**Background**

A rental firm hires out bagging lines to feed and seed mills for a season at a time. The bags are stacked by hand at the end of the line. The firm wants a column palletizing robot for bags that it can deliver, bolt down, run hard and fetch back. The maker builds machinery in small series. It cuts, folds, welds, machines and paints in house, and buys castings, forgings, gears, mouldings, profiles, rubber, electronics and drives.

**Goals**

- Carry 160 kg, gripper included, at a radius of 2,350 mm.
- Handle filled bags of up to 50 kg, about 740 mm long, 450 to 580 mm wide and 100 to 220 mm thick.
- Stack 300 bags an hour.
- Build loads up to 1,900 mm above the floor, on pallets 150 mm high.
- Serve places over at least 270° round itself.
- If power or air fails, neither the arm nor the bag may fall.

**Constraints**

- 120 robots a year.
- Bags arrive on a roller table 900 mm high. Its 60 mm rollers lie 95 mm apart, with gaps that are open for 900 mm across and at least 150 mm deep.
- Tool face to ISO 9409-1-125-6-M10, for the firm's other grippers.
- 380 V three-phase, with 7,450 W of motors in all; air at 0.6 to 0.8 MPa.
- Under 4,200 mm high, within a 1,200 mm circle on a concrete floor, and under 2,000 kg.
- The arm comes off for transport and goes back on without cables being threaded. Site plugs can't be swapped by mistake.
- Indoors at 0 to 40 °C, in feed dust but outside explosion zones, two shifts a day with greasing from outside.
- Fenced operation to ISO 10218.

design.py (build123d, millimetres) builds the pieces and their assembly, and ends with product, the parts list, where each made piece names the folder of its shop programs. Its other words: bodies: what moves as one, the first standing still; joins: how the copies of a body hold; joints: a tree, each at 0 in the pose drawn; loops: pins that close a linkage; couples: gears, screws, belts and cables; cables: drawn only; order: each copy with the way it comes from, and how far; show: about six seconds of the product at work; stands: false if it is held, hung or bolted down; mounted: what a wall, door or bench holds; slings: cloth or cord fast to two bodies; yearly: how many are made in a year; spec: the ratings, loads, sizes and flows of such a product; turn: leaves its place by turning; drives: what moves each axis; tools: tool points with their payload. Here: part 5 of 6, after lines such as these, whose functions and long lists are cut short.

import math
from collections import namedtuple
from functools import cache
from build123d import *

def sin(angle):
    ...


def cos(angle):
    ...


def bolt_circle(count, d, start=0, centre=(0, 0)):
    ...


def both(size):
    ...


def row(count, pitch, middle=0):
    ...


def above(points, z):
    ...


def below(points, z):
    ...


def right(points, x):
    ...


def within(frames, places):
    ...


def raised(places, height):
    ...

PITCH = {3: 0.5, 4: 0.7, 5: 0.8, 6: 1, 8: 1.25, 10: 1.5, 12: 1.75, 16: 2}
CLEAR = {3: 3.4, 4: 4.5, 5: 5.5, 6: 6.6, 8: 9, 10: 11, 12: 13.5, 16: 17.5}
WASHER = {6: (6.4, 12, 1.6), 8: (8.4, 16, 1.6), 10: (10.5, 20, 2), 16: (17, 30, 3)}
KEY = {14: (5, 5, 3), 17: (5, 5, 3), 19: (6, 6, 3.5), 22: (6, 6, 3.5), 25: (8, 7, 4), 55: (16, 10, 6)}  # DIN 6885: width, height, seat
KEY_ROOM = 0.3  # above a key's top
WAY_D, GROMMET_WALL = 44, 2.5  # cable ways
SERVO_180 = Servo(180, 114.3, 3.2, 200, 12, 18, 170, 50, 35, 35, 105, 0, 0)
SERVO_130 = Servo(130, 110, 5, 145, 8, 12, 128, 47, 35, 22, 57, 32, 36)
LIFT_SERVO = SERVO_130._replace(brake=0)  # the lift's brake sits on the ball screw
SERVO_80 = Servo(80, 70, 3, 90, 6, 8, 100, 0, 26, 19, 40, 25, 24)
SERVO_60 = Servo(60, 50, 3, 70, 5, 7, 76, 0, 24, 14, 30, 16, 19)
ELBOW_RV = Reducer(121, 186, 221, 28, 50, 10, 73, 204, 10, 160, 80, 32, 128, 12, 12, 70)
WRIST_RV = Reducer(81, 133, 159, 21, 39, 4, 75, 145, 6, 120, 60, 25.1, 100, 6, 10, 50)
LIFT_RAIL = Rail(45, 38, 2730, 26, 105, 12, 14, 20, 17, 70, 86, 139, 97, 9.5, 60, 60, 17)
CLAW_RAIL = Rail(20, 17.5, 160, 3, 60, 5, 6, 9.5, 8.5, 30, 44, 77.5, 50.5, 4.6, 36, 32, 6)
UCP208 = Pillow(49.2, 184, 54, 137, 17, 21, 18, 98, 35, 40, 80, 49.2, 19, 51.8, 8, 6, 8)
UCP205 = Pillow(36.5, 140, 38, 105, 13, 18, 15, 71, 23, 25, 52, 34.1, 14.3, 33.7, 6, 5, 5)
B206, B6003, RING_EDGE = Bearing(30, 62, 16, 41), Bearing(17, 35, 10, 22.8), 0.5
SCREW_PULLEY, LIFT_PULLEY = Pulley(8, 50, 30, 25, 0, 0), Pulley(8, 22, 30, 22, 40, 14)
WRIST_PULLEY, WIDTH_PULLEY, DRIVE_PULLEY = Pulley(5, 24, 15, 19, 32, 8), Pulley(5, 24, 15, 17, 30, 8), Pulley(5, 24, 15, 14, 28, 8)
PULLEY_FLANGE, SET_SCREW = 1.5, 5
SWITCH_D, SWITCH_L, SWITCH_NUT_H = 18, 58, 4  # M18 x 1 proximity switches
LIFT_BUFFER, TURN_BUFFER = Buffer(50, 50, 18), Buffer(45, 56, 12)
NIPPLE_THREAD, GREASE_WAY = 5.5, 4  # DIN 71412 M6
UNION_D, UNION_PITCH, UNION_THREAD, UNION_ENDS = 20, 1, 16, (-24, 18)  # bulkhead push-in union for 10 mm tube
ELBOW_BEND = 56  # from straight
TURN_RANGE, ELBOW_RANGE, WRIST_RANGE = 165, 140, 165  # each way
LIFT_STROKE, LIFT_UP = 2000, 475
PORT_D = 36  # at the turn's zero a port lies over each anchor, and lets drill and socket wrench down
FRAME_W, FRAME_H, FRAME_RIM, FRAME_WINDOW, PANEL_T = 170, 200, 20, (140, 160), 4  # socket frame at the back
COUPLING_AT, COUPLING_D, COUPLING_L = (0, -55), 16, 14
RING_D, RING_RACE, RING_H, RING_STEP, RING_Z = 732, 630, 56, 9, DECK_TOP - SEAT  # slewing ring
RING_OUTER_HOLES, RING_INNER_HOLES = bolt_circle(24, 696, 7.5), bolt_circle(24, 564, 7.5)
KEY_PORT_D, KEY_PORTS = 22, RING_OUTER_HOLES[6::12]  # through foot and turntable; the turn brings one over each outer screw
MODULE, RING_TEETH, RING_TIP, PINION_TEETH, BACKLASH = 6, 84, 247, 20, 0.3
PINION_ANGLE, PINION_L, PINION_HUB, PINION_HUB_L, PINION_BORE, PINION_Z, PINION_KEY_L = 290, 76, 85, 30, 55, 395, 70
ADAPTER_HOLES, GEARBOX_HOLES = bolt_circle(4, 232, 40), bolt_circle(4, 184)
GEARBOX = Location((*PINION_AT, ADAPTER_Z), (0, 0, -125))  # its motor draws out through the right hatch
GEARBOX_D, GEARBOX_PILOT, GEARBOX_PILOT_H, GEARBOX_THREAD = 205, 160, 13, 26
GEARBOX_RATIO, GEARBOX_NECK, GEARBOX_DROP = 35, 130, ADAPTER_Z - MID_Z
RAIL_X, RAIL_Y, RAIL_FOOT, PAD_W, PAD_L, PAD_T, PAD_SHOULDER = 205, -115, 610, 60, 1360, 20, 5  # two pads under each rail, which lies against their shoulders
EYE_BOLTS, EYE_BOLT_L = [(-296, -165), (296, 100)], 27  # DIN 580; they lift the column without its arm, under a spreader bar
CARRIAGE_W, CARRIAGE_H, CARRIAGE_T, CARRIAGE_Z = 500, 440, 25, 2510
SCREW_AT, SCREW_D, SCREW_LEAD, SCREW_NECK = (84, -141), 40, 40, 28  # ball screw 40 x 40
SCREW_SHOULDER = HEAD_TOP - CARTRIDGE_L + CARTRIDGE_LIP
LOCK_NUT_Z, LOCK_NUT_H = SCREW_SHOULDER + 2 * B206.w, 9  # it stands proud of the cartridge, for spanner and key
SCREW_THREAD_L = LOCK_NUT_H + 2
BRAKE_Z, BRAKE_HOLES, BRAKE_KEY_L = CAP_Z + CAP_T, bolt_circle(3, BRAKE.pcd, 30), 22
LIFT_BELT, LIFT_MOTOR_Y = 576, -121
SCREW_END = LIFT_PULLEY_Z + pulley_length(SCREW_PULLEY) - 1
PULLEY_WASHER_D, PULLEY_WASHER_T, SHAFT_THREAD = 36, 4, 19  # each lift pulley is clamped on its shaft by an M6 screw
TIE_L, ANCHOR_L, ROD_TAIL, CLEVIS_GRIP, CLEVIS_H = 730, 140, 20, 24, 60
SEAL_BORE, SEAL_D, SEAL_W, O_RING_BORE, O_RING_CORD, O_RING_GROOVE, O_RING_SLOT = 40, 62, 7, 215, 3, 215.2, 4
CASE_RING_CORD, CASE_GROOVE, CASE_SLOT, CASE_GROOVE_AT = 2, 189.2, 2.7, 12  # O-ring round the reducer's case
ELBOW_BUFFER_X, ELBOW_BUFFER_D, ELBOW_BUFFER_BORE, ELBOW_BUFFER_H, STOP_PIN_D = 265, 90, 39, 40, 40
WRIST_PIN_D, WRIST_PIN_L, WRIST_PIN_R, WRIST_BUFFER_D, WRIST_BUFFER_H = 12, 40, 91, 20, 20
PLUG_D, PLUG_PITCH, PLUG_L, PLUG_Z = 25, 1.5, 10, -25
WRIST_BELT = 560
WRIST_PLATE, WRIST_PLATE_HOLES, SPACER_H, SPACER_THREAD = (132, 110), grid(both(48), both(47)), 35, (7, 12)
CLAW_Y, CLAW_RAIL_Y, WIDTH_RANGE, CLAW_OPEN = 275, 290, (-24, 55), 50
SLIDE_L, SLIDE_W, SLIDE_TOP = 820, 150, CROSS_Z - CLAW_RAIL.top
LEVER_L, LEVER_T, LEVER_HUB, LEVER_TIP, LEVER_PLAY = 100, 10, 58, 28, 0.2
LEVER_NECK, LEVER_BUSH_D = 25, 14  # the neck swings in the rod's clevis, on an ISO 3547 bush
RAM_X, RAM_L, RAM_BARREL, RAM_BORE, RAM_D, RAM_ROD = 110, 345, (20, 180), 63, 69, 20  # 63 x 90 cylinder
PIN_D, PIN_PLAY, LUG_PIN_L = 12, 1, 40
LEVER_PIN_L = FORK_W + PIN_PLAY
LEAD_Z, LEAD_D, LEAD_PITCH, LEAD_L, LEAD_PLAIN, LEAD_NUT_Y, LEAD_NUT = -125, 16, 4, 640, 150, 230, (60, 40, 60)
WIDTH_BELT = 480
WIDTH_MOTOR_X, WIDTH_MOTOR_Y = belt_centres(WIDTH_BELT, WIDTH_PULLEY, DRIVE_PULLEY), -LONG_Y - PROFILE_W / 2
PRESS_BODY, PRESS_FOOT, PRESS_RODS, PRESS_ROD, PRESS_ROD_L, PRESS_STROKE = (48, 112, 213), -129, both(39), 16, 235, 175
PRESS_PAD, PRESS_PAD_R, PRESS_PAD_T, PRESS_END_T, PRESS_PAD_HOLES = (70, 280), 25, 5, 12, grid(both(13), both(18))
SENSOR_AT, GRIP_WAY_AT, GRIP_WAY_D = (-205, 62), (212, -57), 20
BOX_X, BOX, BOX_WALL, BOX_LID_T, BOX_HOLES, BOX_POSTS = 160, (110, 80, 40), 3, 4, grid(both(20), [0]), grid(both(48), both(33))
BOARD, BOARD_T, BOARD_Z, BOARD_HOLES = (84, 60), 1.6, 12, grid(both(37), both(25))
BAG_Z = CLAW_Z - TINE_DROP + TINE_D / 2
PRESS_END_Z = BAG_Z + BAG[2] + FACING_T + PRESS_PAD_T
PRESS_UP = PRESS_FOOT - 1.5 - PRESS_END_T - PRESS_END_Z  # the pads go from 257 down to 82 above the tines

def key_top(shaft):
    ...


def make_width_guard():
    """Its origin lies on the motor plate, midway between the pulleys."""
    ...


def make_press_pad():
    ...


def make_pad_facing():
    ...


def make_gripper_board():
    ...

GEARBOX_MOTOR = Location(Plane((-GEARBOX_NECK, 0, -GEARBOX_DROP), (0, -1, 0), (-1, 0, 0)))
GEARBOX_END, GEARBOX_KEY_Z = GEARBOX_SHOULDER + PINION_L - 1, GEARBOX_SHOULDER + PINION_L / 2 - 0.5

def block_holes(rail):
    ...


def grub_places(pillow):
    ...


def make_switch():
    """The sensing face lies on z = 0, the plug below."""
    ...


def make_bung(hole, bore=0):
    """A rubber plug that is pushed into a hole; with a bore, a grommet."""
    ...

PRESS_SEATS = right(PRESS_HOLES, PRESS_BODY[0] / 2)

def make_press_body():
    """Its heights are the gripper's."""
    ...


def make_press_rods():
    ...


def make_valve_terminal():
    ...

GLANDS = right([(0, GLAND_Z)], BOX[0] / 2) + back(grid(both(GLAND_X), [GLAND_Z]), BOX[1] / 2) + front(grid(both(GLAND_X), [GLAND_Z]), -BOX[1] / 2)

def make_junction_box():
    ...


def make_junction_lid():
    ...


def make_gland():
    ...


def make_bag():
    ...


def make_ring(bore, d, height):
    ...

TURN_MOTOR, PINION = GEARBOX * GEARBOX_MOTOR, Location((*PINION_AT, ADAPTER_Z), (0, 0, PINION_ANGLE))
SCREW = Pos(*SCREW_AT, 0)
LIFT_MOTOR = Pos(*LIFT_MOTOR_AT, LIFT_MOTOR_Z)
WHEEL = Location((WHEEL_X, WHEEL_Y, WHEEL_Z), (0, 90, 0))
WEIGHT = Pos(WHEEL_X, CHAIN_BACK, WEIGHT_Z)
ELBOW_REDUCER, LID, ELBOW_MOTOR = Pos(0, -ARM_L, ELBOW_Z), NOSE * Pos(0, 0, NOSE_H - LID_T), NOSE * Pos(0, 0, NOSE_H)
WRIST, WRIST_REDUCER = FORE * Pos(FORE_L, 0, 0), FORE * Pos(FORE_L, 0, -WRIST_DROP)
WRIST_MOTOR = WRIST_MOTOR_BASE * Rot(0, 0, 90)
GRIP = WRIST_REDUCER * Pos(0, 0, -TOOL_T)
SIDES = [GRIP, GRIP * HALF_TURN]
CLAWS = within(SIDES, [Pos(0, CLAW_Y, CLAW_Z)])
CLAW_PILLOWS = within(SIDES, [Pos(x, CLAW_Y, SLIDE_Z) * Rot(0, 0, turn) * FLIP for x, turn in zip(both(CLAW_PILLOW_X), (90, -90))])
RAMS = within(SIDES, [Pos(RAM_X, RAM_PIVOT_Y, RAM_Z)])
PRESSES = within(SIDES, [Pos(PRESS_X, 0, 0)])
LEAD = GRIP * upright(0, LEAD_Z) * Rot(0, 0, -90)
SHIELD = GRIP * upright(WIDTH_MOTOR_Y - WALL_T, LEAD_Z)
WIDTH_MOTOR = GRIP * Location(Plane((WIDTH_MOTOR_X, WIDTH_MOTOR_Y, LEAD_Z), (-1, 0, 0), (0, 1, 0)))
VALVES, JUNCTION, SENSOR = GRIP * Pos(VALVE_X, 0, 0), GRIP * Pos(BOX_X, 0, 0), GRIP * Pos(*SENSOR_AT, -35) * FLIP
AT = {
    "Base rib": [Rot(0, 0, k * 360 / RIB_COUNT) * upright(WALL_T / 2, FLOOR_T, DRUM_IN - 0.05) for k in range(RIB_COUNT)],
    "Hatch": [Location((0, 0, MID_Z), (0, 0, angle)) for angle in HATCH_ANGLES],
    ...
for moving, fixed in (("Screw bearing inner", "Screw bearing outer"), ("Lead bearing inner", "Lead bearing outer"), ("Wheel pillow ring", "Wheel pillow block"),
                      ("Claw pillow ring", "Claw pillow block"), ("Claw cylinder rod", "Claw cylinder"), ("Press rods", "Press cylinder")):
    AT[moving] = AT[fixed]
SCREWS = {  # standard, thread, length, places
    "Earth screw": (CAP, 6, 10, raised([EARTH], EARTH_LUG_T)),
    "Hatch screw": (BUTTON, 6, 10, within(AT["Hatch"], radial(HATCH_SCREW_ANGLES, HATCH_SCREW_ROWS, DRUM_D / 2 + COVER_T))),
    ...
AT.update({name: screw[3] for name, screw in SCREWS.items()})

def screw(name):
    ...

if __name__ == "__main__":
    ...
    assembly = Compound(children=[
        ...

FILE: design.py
        SHIELD * Pos(WIDTH_MOTOR_X / 2, 0, 0) * make_width_guard(),  # Width guard-1
        *[at * make_ring(CLEAR[6], 12, SPACER_H) for at in AT["Guard spacer"]],  # Guard spacer
        GRIP * Pos(*GRIP_WAY_AT) * make_bung(GRIP_WAY_D, GRIP_WAY_D - 2 * GROMMET_WALL),  # Gripper grommet-1
        *[at * make_press_body() for at in AT["Press cylinder"]],  # Press cylinder
        *[at * make_press_rods() for at in AT["Press rods"]],  # Press rods
        *[at * make_press_pad() for at in AT["Press pad"]],  # Press pad
        *[at * make_pad_facing() for at in AT["Pad facing"]],  # Pad facing
        *[at * make_ring(*WASHER[8]) for at in AT["Press washer"]],  # Press washer
        VALVES * make_valve_terminal(),  # Valve terminal-1
        SENSOR * make_switch(),  # Bag sensor-1
        JUNCTION * make_junction_box(),  # Junction box-1
        JUNCTION * Pos(0, 0, BOX[2]) * make_junction_lid(),  # Junction lid-1
        JUNCTION * Pos(0, 0, BOARD_Z) * make_gripper_board(),  # Gripper board-1
        *[at * make_gland() for at in AT["Gland"]],  # Gland
        GRIP * Pos(0, 0, BAG_Z) * make_bag(),  # Bag-1
        *[at * screw("Earth screw") for at in AT["Earth screw"]],  # Earth screw
        *[at * screw("Hatch screw") for at in AT["Hatch screw"]],  # Hatch screw
        *[at * screw("Panel screw") for at in AT["Panel screw"]],  # Panel screw
        *[at * screw("Socket screw") for at in AT["Socket screw"]],  # Socket screw
        *[at * screw("Line socket screw") for at in AT["Line socket screw"]],  # Line socket screw
        *[at * screw("Sleeve screw") for at in AT["Sleeve screw"]],  # Sleeve screw
        *[at * screw("Turn motor screw") for at in AT["Turn motor screw"]],  # Turn motor screw
        *[at * screw("Gearbox screw") for at in AT["Gearbox screw"]],  # Gearbox screw
        *[at * screw("Gearbox flange screw") for at in AT["Gearbox flange screw"]],  # Gearbox flange screw
        *[at * screw("Pinion screw") for at in AT["Pinion screw"]],  # Pinion screw
        *[at * screw("Ring screw") for at in AT["Ring screw"]],  # Ring screw
        *[at * screw("Turntable screw") for at in AT["Turntable screw"]],  # Turntable screw
        *[at * screw("Skirt screw") for at in AT["Skirt screw"]],  # Skirt screw
        *[at * screw("Foot screw") for at in AT["Foot screw"]],  # Foot screw
        *[at * screw("Rail screw") for at in AT["Rail screw"]],  # Rail screw
        *[at * screw("Foot block screw") for at in AT["Foot block screw"]],  # Foot block screw
        *[at * screw("Ball nut screw") for at in AT["Ball nut screw"]],  # Ball nut screw
        *[at * screw("Block screw") for at in AT["Block screw"]],  # Block screw
        *[at * screw("Beam screw") for at in AT["Beam screw"]],  # Beam screw
        *[at * screw("Head screw") for at in AT["Head screw"]],  # Head screw
        *[at * screw("Guide screw") for at in AT["Guide screw"]],  # Guide screw
        *[at * screw("Cartridge screw") for at in AT["Cartridge screw"]],  # Cartridge screw
        *[at * screw("Brake screw") for at in AT["Brake screw"]],  # Brake screw
        *[at * screw("Pulley screw") for at in AT["Pulley screw"]],  # Pulley screw
        *[at * screw("Riser screw") for at in AT["Riser screw"]],  # Riser screw
        *[at * screw("Stand screw") for at in AT["Stand screw"]],  # Stand screw
        *[at * screw("Jack plate screw") for at in AT["Jack plate screw"]],  # Jack plate screw
        *[at * screw("Lift jack screw") for at in AT["Lift jack screw"]],  # Lift jack screw
        *[at * screw("Lift motor screw") for at in AT["Lift motor screw"]],  # Lift motor screw
        *[at * screw("Guard screw") for at in AT["Guard screw"]],  # Guard screw
        *[at * screw("Wheel pillow screw") for at in AT["Wheel pillow screw"]],  # Wheel pillow screw
        *[at * screw("Wheel grub screw") for at in AT["Wheel grub screw"]],  # Wheel grub screw
        *[at * screw("Apron screw") for at in AT["Apron screw"]],  # Apron screw
        *[at * screw("Strip screw") for at in AT["Strip screw"]],  # Strip screw
        *[at * screw("Cover screw") for at in AT["Cover screw"]],  # Cover screw
        *[at * screw("Service screw") for at in AT["Service screw"]],  # Service screw
        *[at * screw("Chain screw") for at in AT["Chain screw"]],  # Chain screw
        *[at * screw("Bracket screw") for at in AT["Bracket screw"]],  # Bracket screw
        *[at * screw("Arm screw") for at in AT["Arm screw"]],  # Arm screw
        *[at * screw("Hand cover screw") for at in AT["Hand cover screw"]],  # Hand cover screw
        *[at * screw("Elbow case screw") for at in AT["Elbow case screw"]],  # Elbow case screw
        *[at * screw("Lid screw") for at in AT["Lid screw"]],  # Lid screw
        *[at * screw("Elbow motor screw") for at in AT["Elbow motor screw"]],  # Elbow motor screw
        *[at * screw("Draw screw") for at in AT["Draw screw"]],  # Draw screw
        *[at * screw("Elbow output screw") for at in AT["Elbow output screw"]],  # Elbow output screw
        *[at * screw("Belly screw") for at in AT["Belly screw"]],  # Belly screw
        *[at * screw("Wrist case screw") for at in AT["Wrist case screw"]],  # Wrist case screw
        *[at * screw("Wrist motor screw") for at in AT["Wrist motor screw"]],  # Wrist motor screw
        *[at * screw("Wrist plate screw") for at in AT["Wrist plate screw"]],  # Wrist plate screw
        *[at * screw("Wrist jack screw") for at in AT["Wrist jack screw"]],  # Wrist jack screw
        *[at * screw("Hood screw") for at in AT["Hood screw"]],  # Hood screw
        *[at * screw("Tool flange screw") for at in AT["Tool flange screw"]],  # Tool flange screw
        *[at * screw("Gripper screw") for at in AT["Gripper screw"]],  # Gripper screw
        *[at * screw("Frame screw") for at in AT["Frame screw"]],  # Frame screw
        *[at * screw("Crossing screw") for at in AT["Crossing screw"]],  # Crossing screw
        *[at * screw("Claw rail screw") for at in AT["Claw rail screw"]],  # Claw rail screw
        *[at * screw("Rail stop screw") for at in AT["Rail stop screw"]],  # Rail stop screw
        *[at * screw("Slide screw") for at in AT["Slide screw"]],  # Slide screw
        *[at * screw("Claw pillow screw") for at in AT["Claw pillow screw"]],  # Claw pillow screw
        *[at * screw("Claw grub screw") for at in AT["Claw grub screw"]],  # Claw grub screw
        *[at * screw("Lug screw") for at in AT["Lug screw"]],  # Lug screw
        *[at * screw("Support screw") for at in AT["Support screw"]],  # Support screw
        *[at * screw("Lead nut screw") for at in AT["Lead nut screw"]],  # Lead nut screw
        *[at * screw("Width motor screw") for at in AT["Width motor screw"]],  # Width motor screw
        *[at * screw("Width plate screw") for at in AT["Width plate screw"]],  # Width plate screw
        *[at * screw("Width guard screw") for at in AT["Width guard screw"]],  # Width guard screw
        *[at * screw("Press screw") for at in AT["Press screw"]],  # Press screw
        *[at * screw("Pad screw") for at in AT["Pad screw"]],  # Pad screw
        *[at * screw("Valve screw") for at in AT["Valve screw"]],  # Valve screw
        *[at * screw("Box screw") for at in AT["Box screw"]],  # Box screw
        *[at * screw("Board screw") for at in AT["Board screw"]],  # Board screw
        *[at * screw("Box lid screw") for at in AT["Box lid screw"]],  # Box lid screw
        *[at * screw("Pulley set screw") for at in AT["Pulley set screw"]],  # Pulley set screw
    ])


# ---------------------------------------------------------------- what each piece is

def xyz(place):
    return [round(v, 3) for v in (place.position if isinstance(place, Location) else place)]


def facing(place, way=(0, 0, 1)):
    return xyz((place * Pos(*way)).position - place.position)


def threads(places, m, depth, pitch=None, male=False):
    return [{"male": male, "d": m, "pitch": pitch or PITCH[m], "from": xyz(place), "to": xyz(place * Pos(0, 0, -depth))} for place in places]


def made(material, finish, *names):
    return {name: {"folder": name.lower().replace(" ", "_"), "material": material, "finish": finish} for name in names}


def bought(name, material, finish, grams, tapping=None, **more):
    return {"bought": name, "material": material, "finish": finish, "grams": grams, **({"threads": tapping} if tapping else {}), **more}


def servo_pieces(axis, name, servo, paint, *grams):
    parts = [("stator", "aluminium and copper windings", paint), ("rotor", "steel and magnets", "bright steel"), ("encoder", "aluminium", paint), ("brake", "steel", paint)]
    tapping = {"rotor": threads(below([(0, 0)], -servo.reach), 6, SHAFT_THREAD)} if servo.side == SERVO_130.side else {}
    return {f"{axis} {part}": bought(name, material, finish, g, tapping.get(part)) for (part, material, finish), g in zip(parts, grams)}


def bearing_pieces(role, name, outer, inner):
    return {f"{role} {ring}": bought(name, "bearing steel 100Cr6", "bright steel", g) for ring, g in (("outer", outer), ("inner", inner))}


def pulley_piece(pulley, grams):
    tapping = threads(right([(0, pulley.hub_l / 2)], pulley.hub / 2), SET_SCREW, pulley.hub / 2 - key_top(pulley.bore) - KEY_ROOM)
    return bought(f"timing pulley HTD 5M, {pulley.teeth} teeth, {pulley.belt} mm belt, bore {pulley.bore}, keyway", "aluminium 6061", "aluminium", grams, tapping)


def steel_pulley_piece(pulley, grams, kind):
    return bought(f"timing pulley HTD 8M, steel, {pulley.teeth} teeth, {pulley.belt} mm belt, bore {pulley.bore}, keyway, {kind}", "steel C45", BLACKENED, grams)


def belt_piece(length, pulley, grams):
    return bought(f"timing belt round-tooth {pulley.pitch} mm, high-torque grade, {pulley.belt} wide, endless, {length} long", "rubber", "black rubber", grams, flexible=True)


def connector_pieces(place, fixed, free):
    name = f"heavy-duty connector set size 24B: {fixed} bulkhead housing and {free} side-entry hood with two levers; power 500 V 16 A and shielded signal modules, and earth"
    return {f"{place} {part}": bought(name, "aluminium A380", "grey paint", grams) for part, grams in (("socket", 450), ("hood", 650))}


def key_piece(shaft, length, grams):
    return bought(f"parallel key DIN6885 A {KEY[shaft][0]} x {KEY[shaft][1]} x {length}, steel C45", "steel C45", "bright steel", grams)


def pillow_pieces(role, name, pillow, housing, ring):
    tapping = threads(raised(grub_places(pillow), (pillow.rim - pillow.bore) / 2 - pillow.grub_l), pillow.grub, (pillow.rim - pillow.bore) / 2)
    return {f"{role} pillow block": bought(name, "cast iron", WHITE, housing), f"{role} pillow ring": bought(name, "bearing steel 100Cr6", "bright steel", ring, tapping)}


def output_threads(rv):
    return threads(below(bolt_circle(rv.out_count, rv.out_pcd, 15), 0), rv.out_screw, 2 * rv.out_screw)


STEEL, S355, SHEET, C45, ALUMINIUM, STAINLESS = "mild steel S235", "structural steel S355", "steel DC01", "steel C45", "aluminium 6061-T6", "stainless steel 304"
WHITE, BLACK, BLACKENED = "#f0f1ee paint", "#16161a paint", "blackened steel"
GEARMOTOR = "right-angle planetary gearbox size 205, 35:1, with AC servo motor 3 kW 2000 rpm 400 V, brake and absolute encoder"
SLEWING_RING = "four-point slewing ring 630, 84 inner teeth module 6, sealed"

BRAKE_NAME = "spring-applied brake 32 N m, 24 V 40 W, bore 25, 148 x 63.9, with flange"
BALL_SCREW = "ball screw and nut 40 x 40, thread 2815 long, 39 kN"
ELBOW_REDUCER_NAME, WRIST_REDUCER_NAME = "cycloidal reducer size 125, 121:1, 1225 N m", "cycloidal reducer size 42, 81:1, 412 N m, sealed"
RAM_NAME, PRESS_NAME = "round air cylinder 63 x 90 with rod clevis and reed switch, 1870 N at 6 bar", "guided air cylinder 32 x 175, 482 N at 6 bar"
LEAD_NAME, BOX_NAME = "lead screw set Tr16 x 4, left and right hand, with two nut blocks", "die-cast junction box 110 x 80 x 44"
ON_BLACK = ("Hatch screw", "Panel screw", "Skirt screw", "Apron screw", "Foot screw", "Turntable screw", "Ring screw")
SWITCH_THREAD, NIPPLE_STUD = threads([Pos()], SWITCH_D, SWITCH_L, 1, True), threads([Pos()], 6, NIPPLE_THREAD, male=True)

PIECES = {
    **made(STEEL, BLACK, "Floor ring", "Drum", "Base rib", "Socket frame", "Socket panel", "Deck", "Turntable"),
    **made(SHEET, BLACK, "Hatch", "Skirt", "Apron cover"),
    **made(STEEL, WHITE, "Column foot", "Column shell", "Column web", "Rail pad", "Cable duct", "Buffer seat", "Buffer gusset", "Carrier pad", "Top frame", "Apron", "Head plate",
           "Motor riser", "Lift motor plate", "Jack plate", "Pillow pad", "Carriage", "Nut beam", "Carrier bracket", "Arm flange", "Arm right side", "Arm left side", "Arm top",
           "Arm bottom", "Arm rib", "Elbow housing", "Post eye", "Forearm bottom", "Forearm top", "Forearm side", "Forearm end", "Forearm barrel",
           "Forearm boss", "Stop bar", "Jack block", "Wrist housing"),
    **made(S355, WHITE, "Cable post", "Stop pin"),
    **made(S355, BLACK, "Turn stop", "Turn lug"),
    **made(SHEET, WHITE, "Side cover", "Service cover", "Hand cover", "Clamp strip", "Belt guard", "Belly cover", "Tip lid", "Wrist hood", "Width guard"),
    **made(STEEL, "dark grey paint", "Weight slab", "Weight end plate"),
    **made(STEEL, BLACKENED, "End washer", "Pulley washer", "Hub spacer", "Wrist motor plate", "Width motor plate"),
    **made(C45, BLACKENED, "Gearbox flange", "Foot block", "Screw cartridge", "Wheel axle", "Tool flange", "Centring ring"),
    **made("alloy steel 42CrMo4", BLACKENED, "Chain wheel"),
    **made(C45, WHITE, "Elbow lid", "Bearing cap"),
    **made("case-hardening steel 16MnCr5", "ground steel", "Pinion"),
    **made("hardened shaft steel", "ground steel", "Guide rod"),
    **made(ALUMINIUM, "aluminium", "Cable sleeve", "Gripper plate", "Claw slide", "Cylinder lug", "Screw support", "Rail stop"),
    **made("aluminium 6063-T6", "aluminium", "Long beam", "Cross beam"),
    **made(STAINLESS, "stainless steel", "Claw shaft", "Tine", "Claw lever", "Press pad"),
    **made("rubber NR", "black rubber", "Pad facing"),
    **made("FR4", "green", "Gripper board"),
    **{name: {"bought": f"{standard} M{m}x{length}", "finish": BLACKENED if name in ON_BLACK else "zinc steel"} for name, (standard, m, length, _) in SCREWS.items()},
    "Dowel": {"bought": "ISO2338 10x40"}, "Tool dowel": {"bought": "ISO2338 10x20"}, "Wrist pin": {"bought": f"ISO2338 {WRIST_PIN_D}x{WRIST_PIN_L}"},
    "Tie rod": {"bought": f"ROD M16x{TIE_L}"}, "Anchor rod": {"bought": f"ROD M16x{ANCHOR_L}"},
    **dict.fromkeys(("Lower nut", "Upper nut", "Jam nut"), {"bought": "ISO4032 M16"}),
    "Stand washer": {"bought": "ISO7089 M10"}, "Frame washer": {"bought": "ISO7089 M8"}, "Pillow washer": {"bought": "ISO7089 M16"},
    "Wrist washer": {"bought": "ISO7089 M6"}, "Press washer": {"bought": "ISO7089 M8"},
    "Pin washer": {"bought": "ISO7089 M10"}, "Pin nut": {"bought": "ISO7040 M10"},
    "Claw pillow washer": bought("thick washer DIN 7349 10.5 x 25 x 4, steel, for M10", "steel", "zinc steel", 12.7),
    "Lid O-ring": {"bought": f"ORING {O_RING_BORE}x{O_RING_CORD}"}, "Case O-ring": {"bought": f"ORING {ELBOW_RV.body}x{CASE_RING_CORD}"}, "Gland": {"bought": "GLAND M12"},
    "Grease plug": bought("screw plug DIN908 M10x1, steel, hexagon socket 5", STEEL, "zinc steel", 7.3, threads([Pos()], 10, 8, 1, True)),
    "Grease ring": bought("flat sealing ring DIN 7603 10 x 13.5 x 1, copper, for M10", "copper, annealed", "copper", 0.55),
    "Draw ring": bought("flat sealing ring DIN 7603 6 x 10 x 1, copper, for M6", "copper, annealed", "copper", 0.43),
    "Earth lug": bought("insulated copper cable lug M6 for 6 mm2", "copper, tinned", "tin", 2.1),
    "Switch nut": bought("hex lock nut M18x1, 24 across flats, 4 high", "brass", "nickel", 8, threads([Pos(0, 0, SWITCH_NUT_H)], SWITCH_D, SWITCH_NUT_H, 1)),
    "Grommet": bought(f"push-in cable bush for a {WAY_D} mm hole", "rubber", "light grey rubber", 8),
    "Gripper grommet": bought(f"push-in cable bush for a {GRIP_WAY_D} mm hole", "rubber", "black rubber", 3),
    "Port plug": bought(f"push-in blanking plug for a {PORT_D} mm hole", "rubber", "black rubber", 19),
    "Key plug": bought(f"push-in blanking plug for a {KEY_PORT_D} mm hole", "rubber", "black rubber", 7),
    "Grease nipple": bought("grease nipple M6, DIN 71412 A, straight", "steel", "zinc steel", 3.1, NIPPLE_STUD),
    "Block nipple": bought("grease nipple M6, DIN 71412 C, 90 degrees", "steel", "zinc steel", 8.3, NIPPLE_STUD),
    "Lower bellows": bought("pleated way cover 550 wide, 40 pleats, lower", "fabric", "#55585a fabric", 2200),
    "Upper bellows": bought("pleated way cover 550 wide, 50 pleats, upper", "fabric", "#55585a fabric", 1500),
    "Cable chain": bought("cable chain 40 x 85, R100, 48 links with end brackets", "PA6", "#8d9190 plastic", 3700, flexible=True),
    "Socket": bought("heavy-duty inlet size 24B, coded bulkhead housing, male modular insert: 6 pins 40 A, 18 pins 16 A, 12 pins 10 A, 500 V, and earth", "aluminium A380", "grey paint", 450),
    "Signal socket": bought("heavy-duty inlet size 16B, coded bulkhead housing, male insert: 72 pins 10 A, and earth", "aluminium A380", "grey paint", 300),
    # The live side of each connector is female. The contacts of these two pairs aren't drawn
    **connector_pieces("Column", "female", "male"), **connector_pieces("Arm", "male", "female"),
    "Dump valve": bought("3/2 solenoid dump valve 24 V 2 W, vents without current, with silencer, inlet M16 x 1", "aluminium", "aluminium", 320,
                         threads(below([(0, 0)], 0), COUPLING_D, COUPLING_L - PANEL_T + 2, 1)),
    "Air coupling": bought("bulkhead air coupling M16 x 1 for 10 mm tube", "brass", "brass", 45, threads([Pos()], COUPLING_D, COUPLING_L, 1, True)),
    "Air union": bought(f"bulkhead push-in union M{UNION_D} x {UNION_PITCH} for 10 mm tube", "brass", "nickel", 60, threads([Pos()], UNION_D, UNION_THREAD, UNION_PITCH, True)),
    "Proximity switch": bought("inductive proximity switch M18 x 1, 24 V PNP", "nickel-plated brass", "nickel", 60, SWITCH_THREAD),
    "Bag sensor": bought("diffuse photoelectric sensor M18 x 1, 24 V PNP", "nickel-plated brass", "nickel", 50, SWITCH_THREAD),
    "Gearbox case": bought(GEARMOTOR, "steel and aluminium", "dark grey paint", 30000,
                           threads(above(GEARBOX_HOLES, 0), 12, GEARBOX_THREAD) + threads(within(GEARBOX_MOTOR, above(bolt_circle(4, SERVO_180.pcd, 45), 0)), 12, 20)),
    "Gearbox output": bought(GEARMOTOR, "steel", "bright steel", 14000, threads(above([(0, 0)], GEARBOX_END), 12, 28)),
    **servo_pieces("Turn", GEARMOTOR, SERVO_180, "dark grey paint", 12500, 6000, 600, 3400),
    **servo_pieces("Lift", "AC servo motor 2 kW 2000 rpm 400 V, flange 130, absolute encoder", LIFT_SERVO, "#d8dad8 paint", 6200, 2600, 400),
    "Screw brake": bought(BRAKE_NAME, "steel", "zinc steel", 4930), "Brake rotor": bought(BRAKE_NAME, "steel with friction linings", "grey steel", 415),
    **servo_pieces("Elbow", "AC servo motor 1.5 kW 2000 rpm 400 V, flange 130, brake and absolute encoder", SERVO_130, "#55595a paint", 5500, 2450, 400, 1700),
    **servo_pieces("Wrist", "AC servo motor 750 W 3000 rpm 400 V, flange 80, absolute encoder", SERVO_80, "black paint", 1700, 800, 130),
    **servo_pieces("Width", "AC servo motor 200 W 3000 rpm 230 V, flange 60, absolute encoder, one cable", SERVO_60, "black paint", 620, 330, 70),
    "Slewing ring outer": bought(SLEWING_RING, "alloy steel 42CrMo4", BLACKENED, 35000),
    "Slewing ring inner": bought(SLEWING_RING, "alloy steel 42CrMo4", BLACKENED, 40000, threads(above(RING_INNER_HOLES, RING_H), 16, 32)),
    "Pinion key": key_piece(PINION_BORE, PINION_KEY_L, 84), "Screw key": key_piece(SCREW_PULLEY.bore, SERVO_130.key_l, 13), "Brake key": key_piece(SCREW_PULLEY.bore, BRAKE_KEY_L, 9),
    "Motor key": key_piece(SERVO_130.shaft, SERVO_130.key_l, 9), "Wrist key": key_piece(SERVO_80.shaft, SERVO_80.key_l, 7), "Width key": key_piece(SERVO_60.shaft, SERVO_60.key_l, 3),
    **{name: bought(f"urethane buffer {buffer.d} x {buffer.h}, M10 stud", "rubber", "yellow rubber", grams, threads([Pos()], 10, buffer.stud, male=True))
       for name, buffer, grams in (("Lift buffer", LIFT_BUFFER, 130), ("Turn buffer", TURN_BUFFER, 120))},
    "Elbow buffer": bought(f"urethane spring {ELBOW_BUFFER_BORE} x {ELBOW_BUFFER_D} x {ELBOW_BUFFER_H}, hollow, 90 Shore A", "rubber", "#e6e3d6 rubber", 245),
    "Wrist buffer": bought(f"urethane buffer sleeve {WRIST_PIN_D} x {WRIST_BUFFER_D} x {WRIST_BUFFER_H}", "rubber", "black rubber", 5),
    "Lift rail": bought(f"profile rail size 45, {LIFT_RAIL.length} long", "bearing steel", "ground steel", 28400),
    "Lift block": bought("profile rail carriage size 45, 77 kN", "bearing steel", "ground steel", 3180, threads(block_holes(LIFT_RAIL), LIFT_RAIL.screw, LIFT_RAIL.deep)),
    "Claw rail": bought("profile rail size 20, 160 long", "bearing steel", "ground steel", 355),
    "Claw block": bought("profile rail carriage size 20, 17.8 kN", "bearing steel", "ground steel", 300, threads(block_holes(CLAW_RAIL), CLAW_RAIL.screw, CLAW_RAIL.deep)),
    "Ball screw": bought(BALL_SCREW, "bearing steel", "bright steel", 26700,
                         threads([Pos(0, 0, LOCK_NUT_Z + SCREW_THREAD_L)], B206.bore, SCREW_THREAD_L + 2, 1.5, True) + threads([Pos(0, 0, SCREW_END)], 6, SHAFT_THREAD)),
    "Ball nut": bought(BALL_SCREW, "bearing steel", "grey steel", 2314),
    **bearing_pieces("Foot bearing", "deep groove ball bearing 6206-2RS, 30 x 62 x 16", 130, 70),
    **bearing_pieces("Screw bearing", "angular contact ball bearing 7206-2RS, sealed, for pairing, 30 x 62 x 16", 130, 70),
    **bearing_pieces("Lead bearing", "deep groove ball bearing 6003-2RS, 17 x 35 x 10", 26, 13),
    "Lock nut": bought("self-locking bearing nut KMK6, M30 x 1.5", "steel", BLACKENED, 55, threads([Pos(0, 0, LOCK_NUT_H)], B206.bore, LOCK_NUT_H, 1.5)),
    "Screw pulley": steel_pulley_piece(SCREW_PULLEY, 2460, "six web holes"), "Lift pulley": steel_pulley_piece(LIFT_PULLEY, 560, "flanged"),
    "Wrist pulley": pulley_piece(WRIST_PULLEY, 48), "Lead pulley": pulley_piece(WIDTH_PULLEY, 50), "Width pulley": pulley_piece(DRIVE_PULLEY, 55),
    "Lift belt": belt_piece(LIFT_BELT, LIFT_PULLEY, 95), "Wrist belt": belt_piece(WRIST_BELT, WRIST_PULLEY, 29), "Width belt": belt_piece(WIDTH_BELT, WIDTH_PULLEY, 23),
    **pillow_pieces("Wheel", "cast pedestal bearing, series 208, for a 40 mm shaft", UCP208, 1720, 280),
    **pillow_pieces("Claw", "cast pedestal bearing, series 205, for a 25 mm shaft", UCP205, 715, 86),
    "Guide bush": bought("flanged plain bush 25 x 28 x 21.5, flange 35, plastic", "filled pa6 with solid lubricant", "dark grey plastic", 4.65),
    "Eye bolt": bought("eye bolt DIN580 M16, 700 kg, steel C15E, zinc-plated", "forged steel C15E", "zinc steel", 273, threads([Pos()], 16, EYE_BOLT_L, male=True)),
    "Chain clevis": bought("leaf chain clevis LH0844 with pin, M16", "steel", "zinc steel", 170, threads(below([(0, 0)], 0), 16, CLEVIS_GRIP + 4)),
    "Shaft seal": bought("rotary shaft seal 40 x 62 x 7, type A, nbr", "rubber", "black rubber", 27),
    "Elbow reducer case": bought(ELBOW_REDUCER_NAME, "steel", BLACKENED, 5200), "Elbow reducer output": bought(ELBOW_REDUCER_NAME, "steel", "bright steel", 8700, output_threads(ELBOW_RV)),
    "Elbow input gear": bought(ELBOW_REDUCER_NAME, "steel", "bright steel", 750),
    "Wrist reducer case": bought(WRIST_REDUCER_NAME, "steel", BLACKENED, 2800), "Wrist reducer output": bought(WRIST_REDUCER_NAME, "steel", "bright steel", 4000, output_threads(WRIST_RV)),
    "Wrist input": bought(WRIST_REDUCER_NAME, "steel", "bright steel", 400),
    "Plug": bought("screw-in blanking plug M25 x 1.5, head 30", "PA6", "black plastic", 5, threads([Pos()], PLUG_D, PLUG_L, PLUG_PITCH, True)),
    "Post cap": bought("ribbed end cap for 20 x 3 tube", "rubber", "white rubber", 3),
    "Spacer": bought("hexagon standoff M6 x 35, male-female, steel, 10 across flats", "steel", "zinc steel", 22,
                     threads([Pos()], 6, SPACER_THREAD[0], male=True) + threads([Pos(0, 0, SPACER_H)], 6, SPACER_THREAD[1])),
    "Guard spacer": bought("aluminium round spacer M6 x 35, plain, outside 12", "aluminium", "aluminium", 7.5),
    **{f"Slot nut M{m}": bought(f"T-slot nut for 30 profile, slot 8, M{m}, steel", "mild steel", "zinc steel", 10, threads([Pos(0, 0, -0.4)], m, 6.8)) for m in (5, 6, 8)},
    "Claw cylinder": bought(RAM_NAME, "aluminium", "aluminium", 950), "Claw cylinder rod": bought(RAM_NAME, "stainless steel", "chrome", 800),
    **{name: bought(f"shoulder screw {PIN_D} x {length}, M10, ISO 7379, 12.9", "alloy steel 12.9", BLACKENED, grams, threads([Pos()], 10, 16, male=True))
       for name, length, grams in (("Lug pin", LUG_PIN_L, 58), ("Lever pin", LEVER_PIN_L, 45))},
    "Lever bush": bought(f"wrapped composite bush {PIN_D} x {LEVER_BUSH_D} x {LEVER_T}", "mild steel strip with sintered bronze and PTFE lining", "tin-plated steel", 3.1),
    "Lead screw": bought(LEAD_NAME, "steel C45", "bright steel", 1200), "Lead nut": bought(LEAD_NAME, "aluminium with bronze nut", "aluminium", 420),
    "Press cylinder": bought(PRESS_NAME, "aluminium", "aluminium", 2500, threads(PRESS_SEATS, 8, 16)),
    "Press rods": bought(PRESS_NAME, "steel", "chrome", 1450, threads(below(PRESS_PAD_HOLES, PRESS_END_Z), 5, PRESS_END_T)),
    "Valve terminal": bought("valve terminal 24 V 1 W: two 5/3 solenoid valves, vented in the centre, with piloted check valves on both sides; two 5/2 with pressure regulator and piloted check valve "
                             "on the side that is fed at rest; bleed buttons", "aluminium", "light grey paint", 900),
    "Junction box": bought(BOX_NAME, "aluminium A380", "grey paint", 230, threads(above(BOX_POSTS, BOX[2]), 4, 12) + threads(above(BOARD_HOLES, BOARD_Z), 3, 8) + threads(GLANDS, 12, BOX_WALL, 1.5)),
    "Junction lid": bought("lid of " + BOX_NAME, "aluminium A380", "grey paint", 90),
    "Bag": bought("woven bag of feed, 50 kg", "PP", "#1fa24a plastic", 50000, prop=True),
}


def copies(*names):
    """Every copy of these pieces; a name that ends in its number stands for itself."""
    return [copy for name in names for copy in ([name] if name not in PIECES else [f"{name}-{k + 1}" for k in range(len(AT.get(name, [0])))])]


def halves(half, *names):
    """The first or second half of the copies of each piece."""
    return [copy for name in names for copy in copies(name)[half * len(AT[name]) // 2:(half + 1) * len(AT[name]) // 2]]


def motor(axis):
    return [name for name in (f"{axis} {part}" for part in ("stator", "brake", "encoder")) if name in PIECES]


# ---------------------------------------------------------------- bodies and joints

BASE_FRAME = ["Floor ring", "Drum", "Base rib", "Socket frame", "Deck", "Turn stop"]
COLUMN_FRAME = ["Column foot", "Column shell", "Column web", "Rail pad", "Cable duct", "Buffer seat", "Buffer gusset", "Carrier pad", "Top frame", "Apron"]
BODIES = {
    "base": copies(*BASE_FRAME),
    "pinion": copies("Gearbox output", "Pinion", "Pinion key", "End washer", "Pinion screw"),
    "turn rotor": copies("Turn rotor"),
    "column": copies(*COLUMN_FRAME, "Slewing ring inner", "Turntable", "Turntable screw", "Turn lug", "Skirt", "Skirt screw", "Foot screw", "Lift buffer", "Apron cover", "Apron screw",
                     "Side cover", "Cover screw", "Head plate", "Head screw", "Eye bolt", "Lift rail", "Rail screw", "Foot block", "Foot block screw", "Foot bearing outer",
                     "Screw cartridge", "Cartridge screw", "Screw bearing outer", "Bearing cap", "Screw brake", "Brake screw", "Lift belt", "Motor riser", "Riser screw",
                     "Lift motor plate", "Stand washer", "Stand screw", "Jack plate", "Jack plate screw", "Lift jack screw", *motor("Lift"), "Lift motor screw", "Belt guard", "Guard screw",
                     "Pillow pad", "Wheel pillow block", "Wheel pillow screw", "Pillow washer", "Guide rod", "Guide screw", "Port plug", "Key plug", "Service cover", "Service screw",
                     *copies("Proximity switch")[1:], "Switch nut-2", "Switch nut-3", "Switch nut-5", "Switch nut-6", "Column socket", "Column hood", "Lower bellows", "Upper bellows", "Cable chain")
              + halves(0, "Grommet", "Dowel", "Clamp strip", "Strip screw", "Chain screw", "Line socket screw", "Air union"),
    "ball screw": copies("Ball screw", "Foot bearing inner", "Screw bearing inner", "Lock nut", "Brake key", "Brake rotor", "Hub spacer", "Screw key", "Screw pulley", "Pulley washer-1", "Pulley screw-1"),
    "lift rotor": copies("Lift rotor", "Motor key-1", "Lift pulley", "Pulley washer-2", "Pulley screw-2"),
    "chain wheel": copies("Chain wheel", "Wheel axle", "Wheel pillow ring", "Wheel grub screw"),
    "counterweight": copies("Weight slab", "Weight end plate", "Guide bush", "Tie rod") + halves(0, "Lower nut", "Upper nut", "Jam nut", "Chain clevis"),
    "arm": copies("Carriage", "Lift block", "Block screw", "Nut beam", "Beam screw", "Ball nut", "Ball nut screw", "Anchor rod", "Carrier bracket", "Bracket screw", "Arm flange",
                  "Arm screw", "Arm right side", "Arm left side", "Arm top", "Arm bottom", "Arm rib", "Elbow housing", "Elbow lid", "Lid screw", "Lid O-ring", "Shaft seal",
                  "Case O-ring", "Grease ring", "Grease plug", "Elbow reducer case", "Elbow case screw", *motor("Elbow"), "Elbow motor screw", "Cable post-1", "Post eye-1", "Post cap-1",
                  "Block nipple", "Grease nipple-3", "Stop bar", "Hand cover", "Hand cover screw", "Arm socket", "Arm hood")
           + halves(1, "Grommet", "Dowel", "Clamp strip", "Strip screw", "Chain screw", "Line socket screw", "Air union", "Lower nut", "Upper nut", "Jam nut", "Chain clevis"),
    "elbow rotor": copies("Elbow rotor", "Motor key-2", "Elbow input gear", "Draw ring", "Draw screw"),
    "forearm": copies("Elbow reducer output", "Elbow output screw", "Forearm bottom", "Forearm top", "Forearm side", "Forearm end", "Forearm barrel", "Forearm boss", "Belly cover",
                      "Belly screw", "Tip lid", "Wrist hood", "Hood screw", "Stop pin", "Elbow buffer", "Cable post-2", "Cable post-3", "Post eye-2", "Post eye-3", "Post cap-2",
                      "Post cap-3", "Wrist housing", "Plug", "Wrist reducer case", "Wrist case screw", *motor("Wrist"), "Wrist motor screw", "Wrist motor plate", "Spacer", "Wrist plate screw", "Wrist belt",
                      "Wrist washer", "Jack block", "Wrist jack screw", "Wrist pin-1", "Wrist buffer"),
    "wrist input": copies("Wrist input", "Wrist key-1", "Wrist pulley-1", "Pulley set screw-1"),
    "wrist rotor": copies("Wrist rotor", "Wrist key-2", "Wrist pulley-2", "Pulley set screw-2"),
    "gripper": copies("Wrist reducer output", "Tool flange", "Tool flange screw", "Tool dowel", "Centring ring", "Gripper plate", "Gripper screw", "Long beam", "Cross beam",
                      "Frame washer", "Frame screw", "Crossing screw", "Slot nut M8", "Slot nut M6", "Slot nut M5", "Claw rail", "Claw rail screw", "Screw support", "Support screw",
                      "Lead bearing outer", "Width motor plate", "Width plate screw", *motor("Width"), "Width motor screw", "Width belt", "Press cylinder", "Press screw",
                      "Width guard", "Guard spacer", "Width guard screw", "Gripper grommet", "Switch nut-4", "Wrist pin-2", "Rail stop", "Rail stop screw", "Press washer",
                      "Valve terminal", "Valve screw", "Bag sensor", "Junction box", "Junction lid", "Box screw", "Box lid screw", "Gripper board", "Board screw", "Gland"),
    "lead screw": copies("Lead screw", "Lead bearing inner", "Width key-1", "Lead pulley", "Pulley set screw-3"),
    "width rotor": copies("Width rotor", "Width key-2", "Width pulley", "Pulley set screw-4"),
    "bag": copies("Bag"),
}
for k, side in enumerate("AB"):
    BODIES[f"slide {side}"] = halves(k, "Claw slide", "Claw block", "Slide screw", "Claw pillow block", "Claw pillow washer", "Claw pillow screw", "Cylinder lug", "Lug screw", "Lug pin",
                                     "Lead nut", "Lead nut screw") + halves(k, "Pin washer", "Pin nut")[::2]
    BODIES[f"claw {side}"] = halves(k, "Claw shaft", "Tine", "Claw lever", "Lever bush", "Claw pillow ring", "Claw grub screw")
    BODIES[f"cylinder {side}"] = halves(k, "Claw cylinder")
    BODIES[f"rod {side}"] = halves(k, "Claw cylinder rod", "Lever pin") + halves(k, "Pin washer", "Pin nut")[1::2]
    BODIES[f"press {side}"] = halves(k, "Press rods", "Press pad", "Pad facing", "Pad screw")


def joint(name, kind, on, moves, place, way=(0, 0, 1), span=None, **more):
    return {"name": name, "type": kind, "on": on, "moves": moves, "at": xyz(place), "axis": facing(place, way), **({"range": list(span)} if span else {}), **more}


X, Y, Z = (1, 0, 0), (0, 1, 0), (0, 0, 1)
JOINTS = [
    joint("turn", "hinge", "base", "column", Pos(0, 0, RING_Z + RING_H / 2), span=both(TURN_RANGE)),
    joint("lift", "slide", "column", "arm", Pos(0, RAIL_Y, CARRIAGE_Z), span=(LIFT_UP - LIFT_STROKE, LIFT_UP)),
    # The controller's work space keeps the gripper off the column and the cable chain, which it can reach at the ends of the elbow's range.
    joint("elbow", "hinge", "arm", "forearm", ELBOW_REDUCER * Pos(0, 0, ELBOW_RV.height / 2), span=row(2, 2 * ELBOW_RANGE, ELBOW_BEND)),
    joint("wrist", "hinge", "forearm", "gripper", WRIST_REDUCER * Pos(0, 0, WRIST_RV.height / 2), span=both(WRIST_RANGE)),
    joint("pinion", "hinge", "base", "pinion", GEARBOX),
    joint("turn rotor", "hinge", "base", "turn rotor", TURN_MOTOR),
    joint("ball screw", "hinge", "column", "ball screw", SCREW * Pos(0, 0, SCREW_SHOULDER)),
    joint("lift rotor", "hinge", "column", "lift rotor", LIFT_MOTOR),
    joint("chain wheel", "hinge", "column", "chain wheel", WHEEL),
    joint("counterweight", "slide", "column", "counterweight", WEIGHT, span=(-LIFT_UP, LIFT_STROKE - LIFT_UP)),
    joint("elbow rotor", "hinge", "arm", "elbow rotor", ELBOW_MOTOR),
    joint("wrist input", "hinge", "forearm", "wrist input", WRIST_REDUCER * Pos(0, 0, WRIST_RV.top)),
    joint("wrist rotor", "hinge", "forearm", "wrist rotor", WRIST_MOTOR),
    joint("lead screw", "hinge", "gripper", "lead screw", LEAD, (0, 0, -1)),
    joint("width rotor", "hinge", "gripper", "width rotor", WIDTH_MOTOR),
    joint("bag", "slide", "gripper", "bag", GRIP * Pos(0, 0, BAG_Z), span=(-600, 0), loose=True, after={"claw A": CLAW_OPEN, "claw B": CLAW_OPEN}),
]
for k, side in enumerate("AB"):
    JOINTS += [
        joint(f"width {side}", "slide", "gripper", f"slide {side}", SIDES[k] * Pos(0, CLAW_Y, SLIDE_TOP), Y, WIDTH_RANGE),
        joint(f"claw {side}", "hinge", f"slide {side}", f"claw {side}", CLAWS[k], X, (0, CLAW_OPEN)),
        joint(f"cylinder {side}", "hinge", f"slide {side}", f"cylinder {side}", RAMS[k], X, (-1, 3)),
        joint(f"rod {side}", "slide", f"cylinder {side}", f"rod {side}", RAMS[k] * Pos(0, RAM_BARREL[1], 0), Y, (-87, 2)),
        joint(f"press {side}", "slide", "gripper", f"press {side}", PRESSES[k] * Pos(0, 0, PRESS_FOOT), span=(PRESS_UP - PRESS_STROKE, PRESS_UP)),
    ]


def geared(follows, drive, ratio, *between, **more):
    return {"follows": follows, "drive": drive, "ratio": ratio, **({"between": copies(*between)} if between else {}), **more}


def belted(follows, drive, belt, *between):
    return {"follows": follows, "drive": drive, "between": copies(*between), "belt": f"{belt}-1"}


COUPLES = [
    geared("pinion", "turn", RING_TEETH / PINION_TEETH, "Pinion", "Slewing ring inner"),
    geared("turn rotor", "pinion", GEARBOX_RATIO, "Turn rotor", "Gearbox output", unit=True),
    geared("ball screw", "lift", -360 / SCREW_LEAD, "Ball screw", "Ball nut", unit=True),
    belted("lift rotor", "ball screw", "Lift belt", "Lift pulley", "Screw pulley"),
    geared("counterweight", "lift", -1, cable=True),
    geared("elbow rotor", "elbow", ELBOW_RV.ratio, "Elbow input gear", "Elbow reducer output", unit=True),
    geared("wrist input", "wrist", WRIST_RV.ratio, "Wrist input", "Wrist reducer output", unit=True),
    belted("wrist rotor", "wrist input", "Wrist belt", "Wrist pulley-2", "Wrist pulley-1"),
    geared("lead screw", "width A", -360 / LEAD_PITCH, "Lead screw", "Lead nut-1", unit=True),
    geared("width B", "lead screw", -LEAD_PITCH / 360, "Lead nut-2", "Lead screw", unit=True),
    belted("width rotor", "lead screw", "Width belt", "Width pulley", "Lead pulley"),
]


def joined(how, piece, *others):
    return [[a, b, how] for a in copies(piece) for b in copies(*others)]


def paired(how, first, second):
    """Each copy of the first piece to its share of the second's copies."""
    firsts, seconds = copies(first), copies(second)
    return [[firsts[k * len(firsts) // len(seconds)], other, how] for k, other in enumerate(seconds)]


# Frames and arms are MIG welded, the claws TIG welded. Rubber plugs and grommets are pushed in by hand.
JOINS = [
    *joined("weld", "Drum", "Floor ring", "Base rib", "Socket frame", "Deck"), *joined("weld", "Deck", "Turn stop"), *joined("weld", "Turntable", "Turn lug"),
    *joined("weld", "Column shell", "Column foot", "Column web", "Carrier pad", "Top frame"),
    *joined("weld", "Column web", "Rail pad", "Cable duct", "Buffer seat", "Buffer gusset", "Column foot"), *joined("weld", "Apron", "Column foot"),
    *paired("weld", "Buffer seat", "Buffer gusset"),
    *joined("weld", "Arm flange", "Arm right side", "Arm left side", "Arm bottom", "Arm top"),
    *joined("weld", "Elbow housing", "Arm right side", "Arm left side", "Arm bottom", "Arm top"),
    *joined("weld", "Arm bottom", "Arm right side", "Arm left side", "Arm rib", "Stop bar"), *joined("weld", "Arm top", "Arm right side", "Arm left side", "Cable post-1"),
    *joined("weld", "Forearm bottom", "Forearm barrel", "Forearm side", "Forearm end", "Stop pin", "Jack block", "Wrist housing"),
    *joined("weld", "Forearm top", "Forearm barrel", "Forearm side", "Forearm end", "Forearm boss", "Stop pin", "Cable post-2", "Cable post-3"),
    *paired("weld", "Cable post", "Post eye"), *paired("weld", "Claw shaft", "Tine"), *paired("weld", "Claw shaft", "Claw lever"),
    *joined("press", "Turntable", "Dowel-1", "Dowel-2"), *joined("press", "Carriage", "Dowel-3", "Dowel-4"), *joined("press", "Tool flange", "Tool dowel"),
    *paired("press", "Weight end plate", "Guide bush"), *joined("press", "Chain wheel", "Wheel axle"), *joined("press", "Ball screw", "Foot bearing inner"),
    *joined("press", "Elbow lid", "Shaft seal"), *paired("press", "Cable post", "Post cap"), *paired("press", "Claw lever", "Lever bush"),
    *joined("press", "Stop pin", "Elbow buffer"), *joined("press", "Wrist housing", "Wrist pin-1"), *joined("press", "Wrist pin-1", "Wrist buffer"), *joined("press", "Tool flange", "Wrist pin-2"),
    *joined("press", "Turntable", *copies("Port plug")[:-1]), *joined("press", "Column foot", copies("Port plug")[-1], "Key plug"),
    *joined("press", "Head plate", "Grommet-1"), *joined("press", "Arm top", "Grommet-2"), *joined("press", "Gripper plate", "Gripper grommet"),
    *paired("glue", "Press pad", "Pad facing"),
]


# ---------------------------------------------------------------- order of assembly

def put(names, way=None, travel=None, frame=Pos(), **more):
    names = [names] if isinstance(names, str) else names
    return [{"put": copies(*names), **({"from": facing(frame, way), "travel": travel} if way else {}), **more}]


def along(names, way=Z, travel=None):
    """Each copy comes along its own axis; those that share a direction share a step."""
    steps = {}
    for copy in copies(*([names] if isinstance(names, str) else names)):
        name, number = copy.rsplit("-", 1)
        length = travel or SCREWS[name][2] + 4
        steps.setdefault((*facing(AT[name][int(number) - 1], way), length), []).append(copy)
    return [{"put": group, "from": list(key[:3]), "travel": key[3]} for key, group in steps.items()]


def group(name, *steps):
    return [{"group": name, "steps": [step for part in steps for step in part]}]


def keyed(shaft, key, pulley, place, set_screw):
    return [*put(shaft), *along(key, travel=15), *put(pulley, Z, 60, place), *along(f"Pulley set screw-{set_screw}", travel=30)]


def cross_beam_nuts(k):
    rails = (k, 3 - k)
    return (copies("Slot nut M8")[8:][2 * k:2 * k + 2] + [nut for n in rails for nut in copies("Slot nut M5")[3 * n:3 * n + 3]]
            + [nut for n in rails for nut in copies("Slot nut M6")[6:][2 * n:2 * n + 2]])


def claw_steps(k):
    side, name = SIDES[k], "AB"[k]
    pillows = [step for n in (2 * k + 1, 2 * k + 2) for step in put([f"Claw pillow block-{n}", f"Claw pillow ring-{n}"], (0, -1, 0), 80, CLAW_PILLOWS[n - 1])]
    return [*group(f"claw {name}", put(f"Claw shaft-{k + 1}"), put(f"Claw lever-{k + 1}", X, 340, side), put(halves(k, "Tine"), (0, 0, -1), 40), along(f"Lever bush-{k + 1}", travel=20),
                   pillows, along(halves(k, "Claw grub screw"))),
            *group(f"slide {name}", put(f"Claw slide-{k + 1}"), put(halves(k, "Claw block"), Z, 20), put(f"Cylinder lug-{k + 1}", Z, 20), along(halves(k, "Slide screw", "Lug screw")),
                   put(f"@claw {name}", (0, -sin(CLAW_OPEN / 2), -cos(CLAW_OPEN / 2)), 140, side), along(halves(k, "Claw pillow washer"), travel=10), along(halves(k, "Claw pillow screw")),
                   put(halves(k, "Claw cylinder", "Claw cylinder rod"), Z, 80), along(halves(k, "Lug pin", "Lever pin"), travel=60),
                   along(halves(k, "Pin washer"), travel=20), along(halves(k, "Pin nut"), travel=20))]


DOWNWARD, FORWARD = (0, 0, -1), (0, -1, 0)
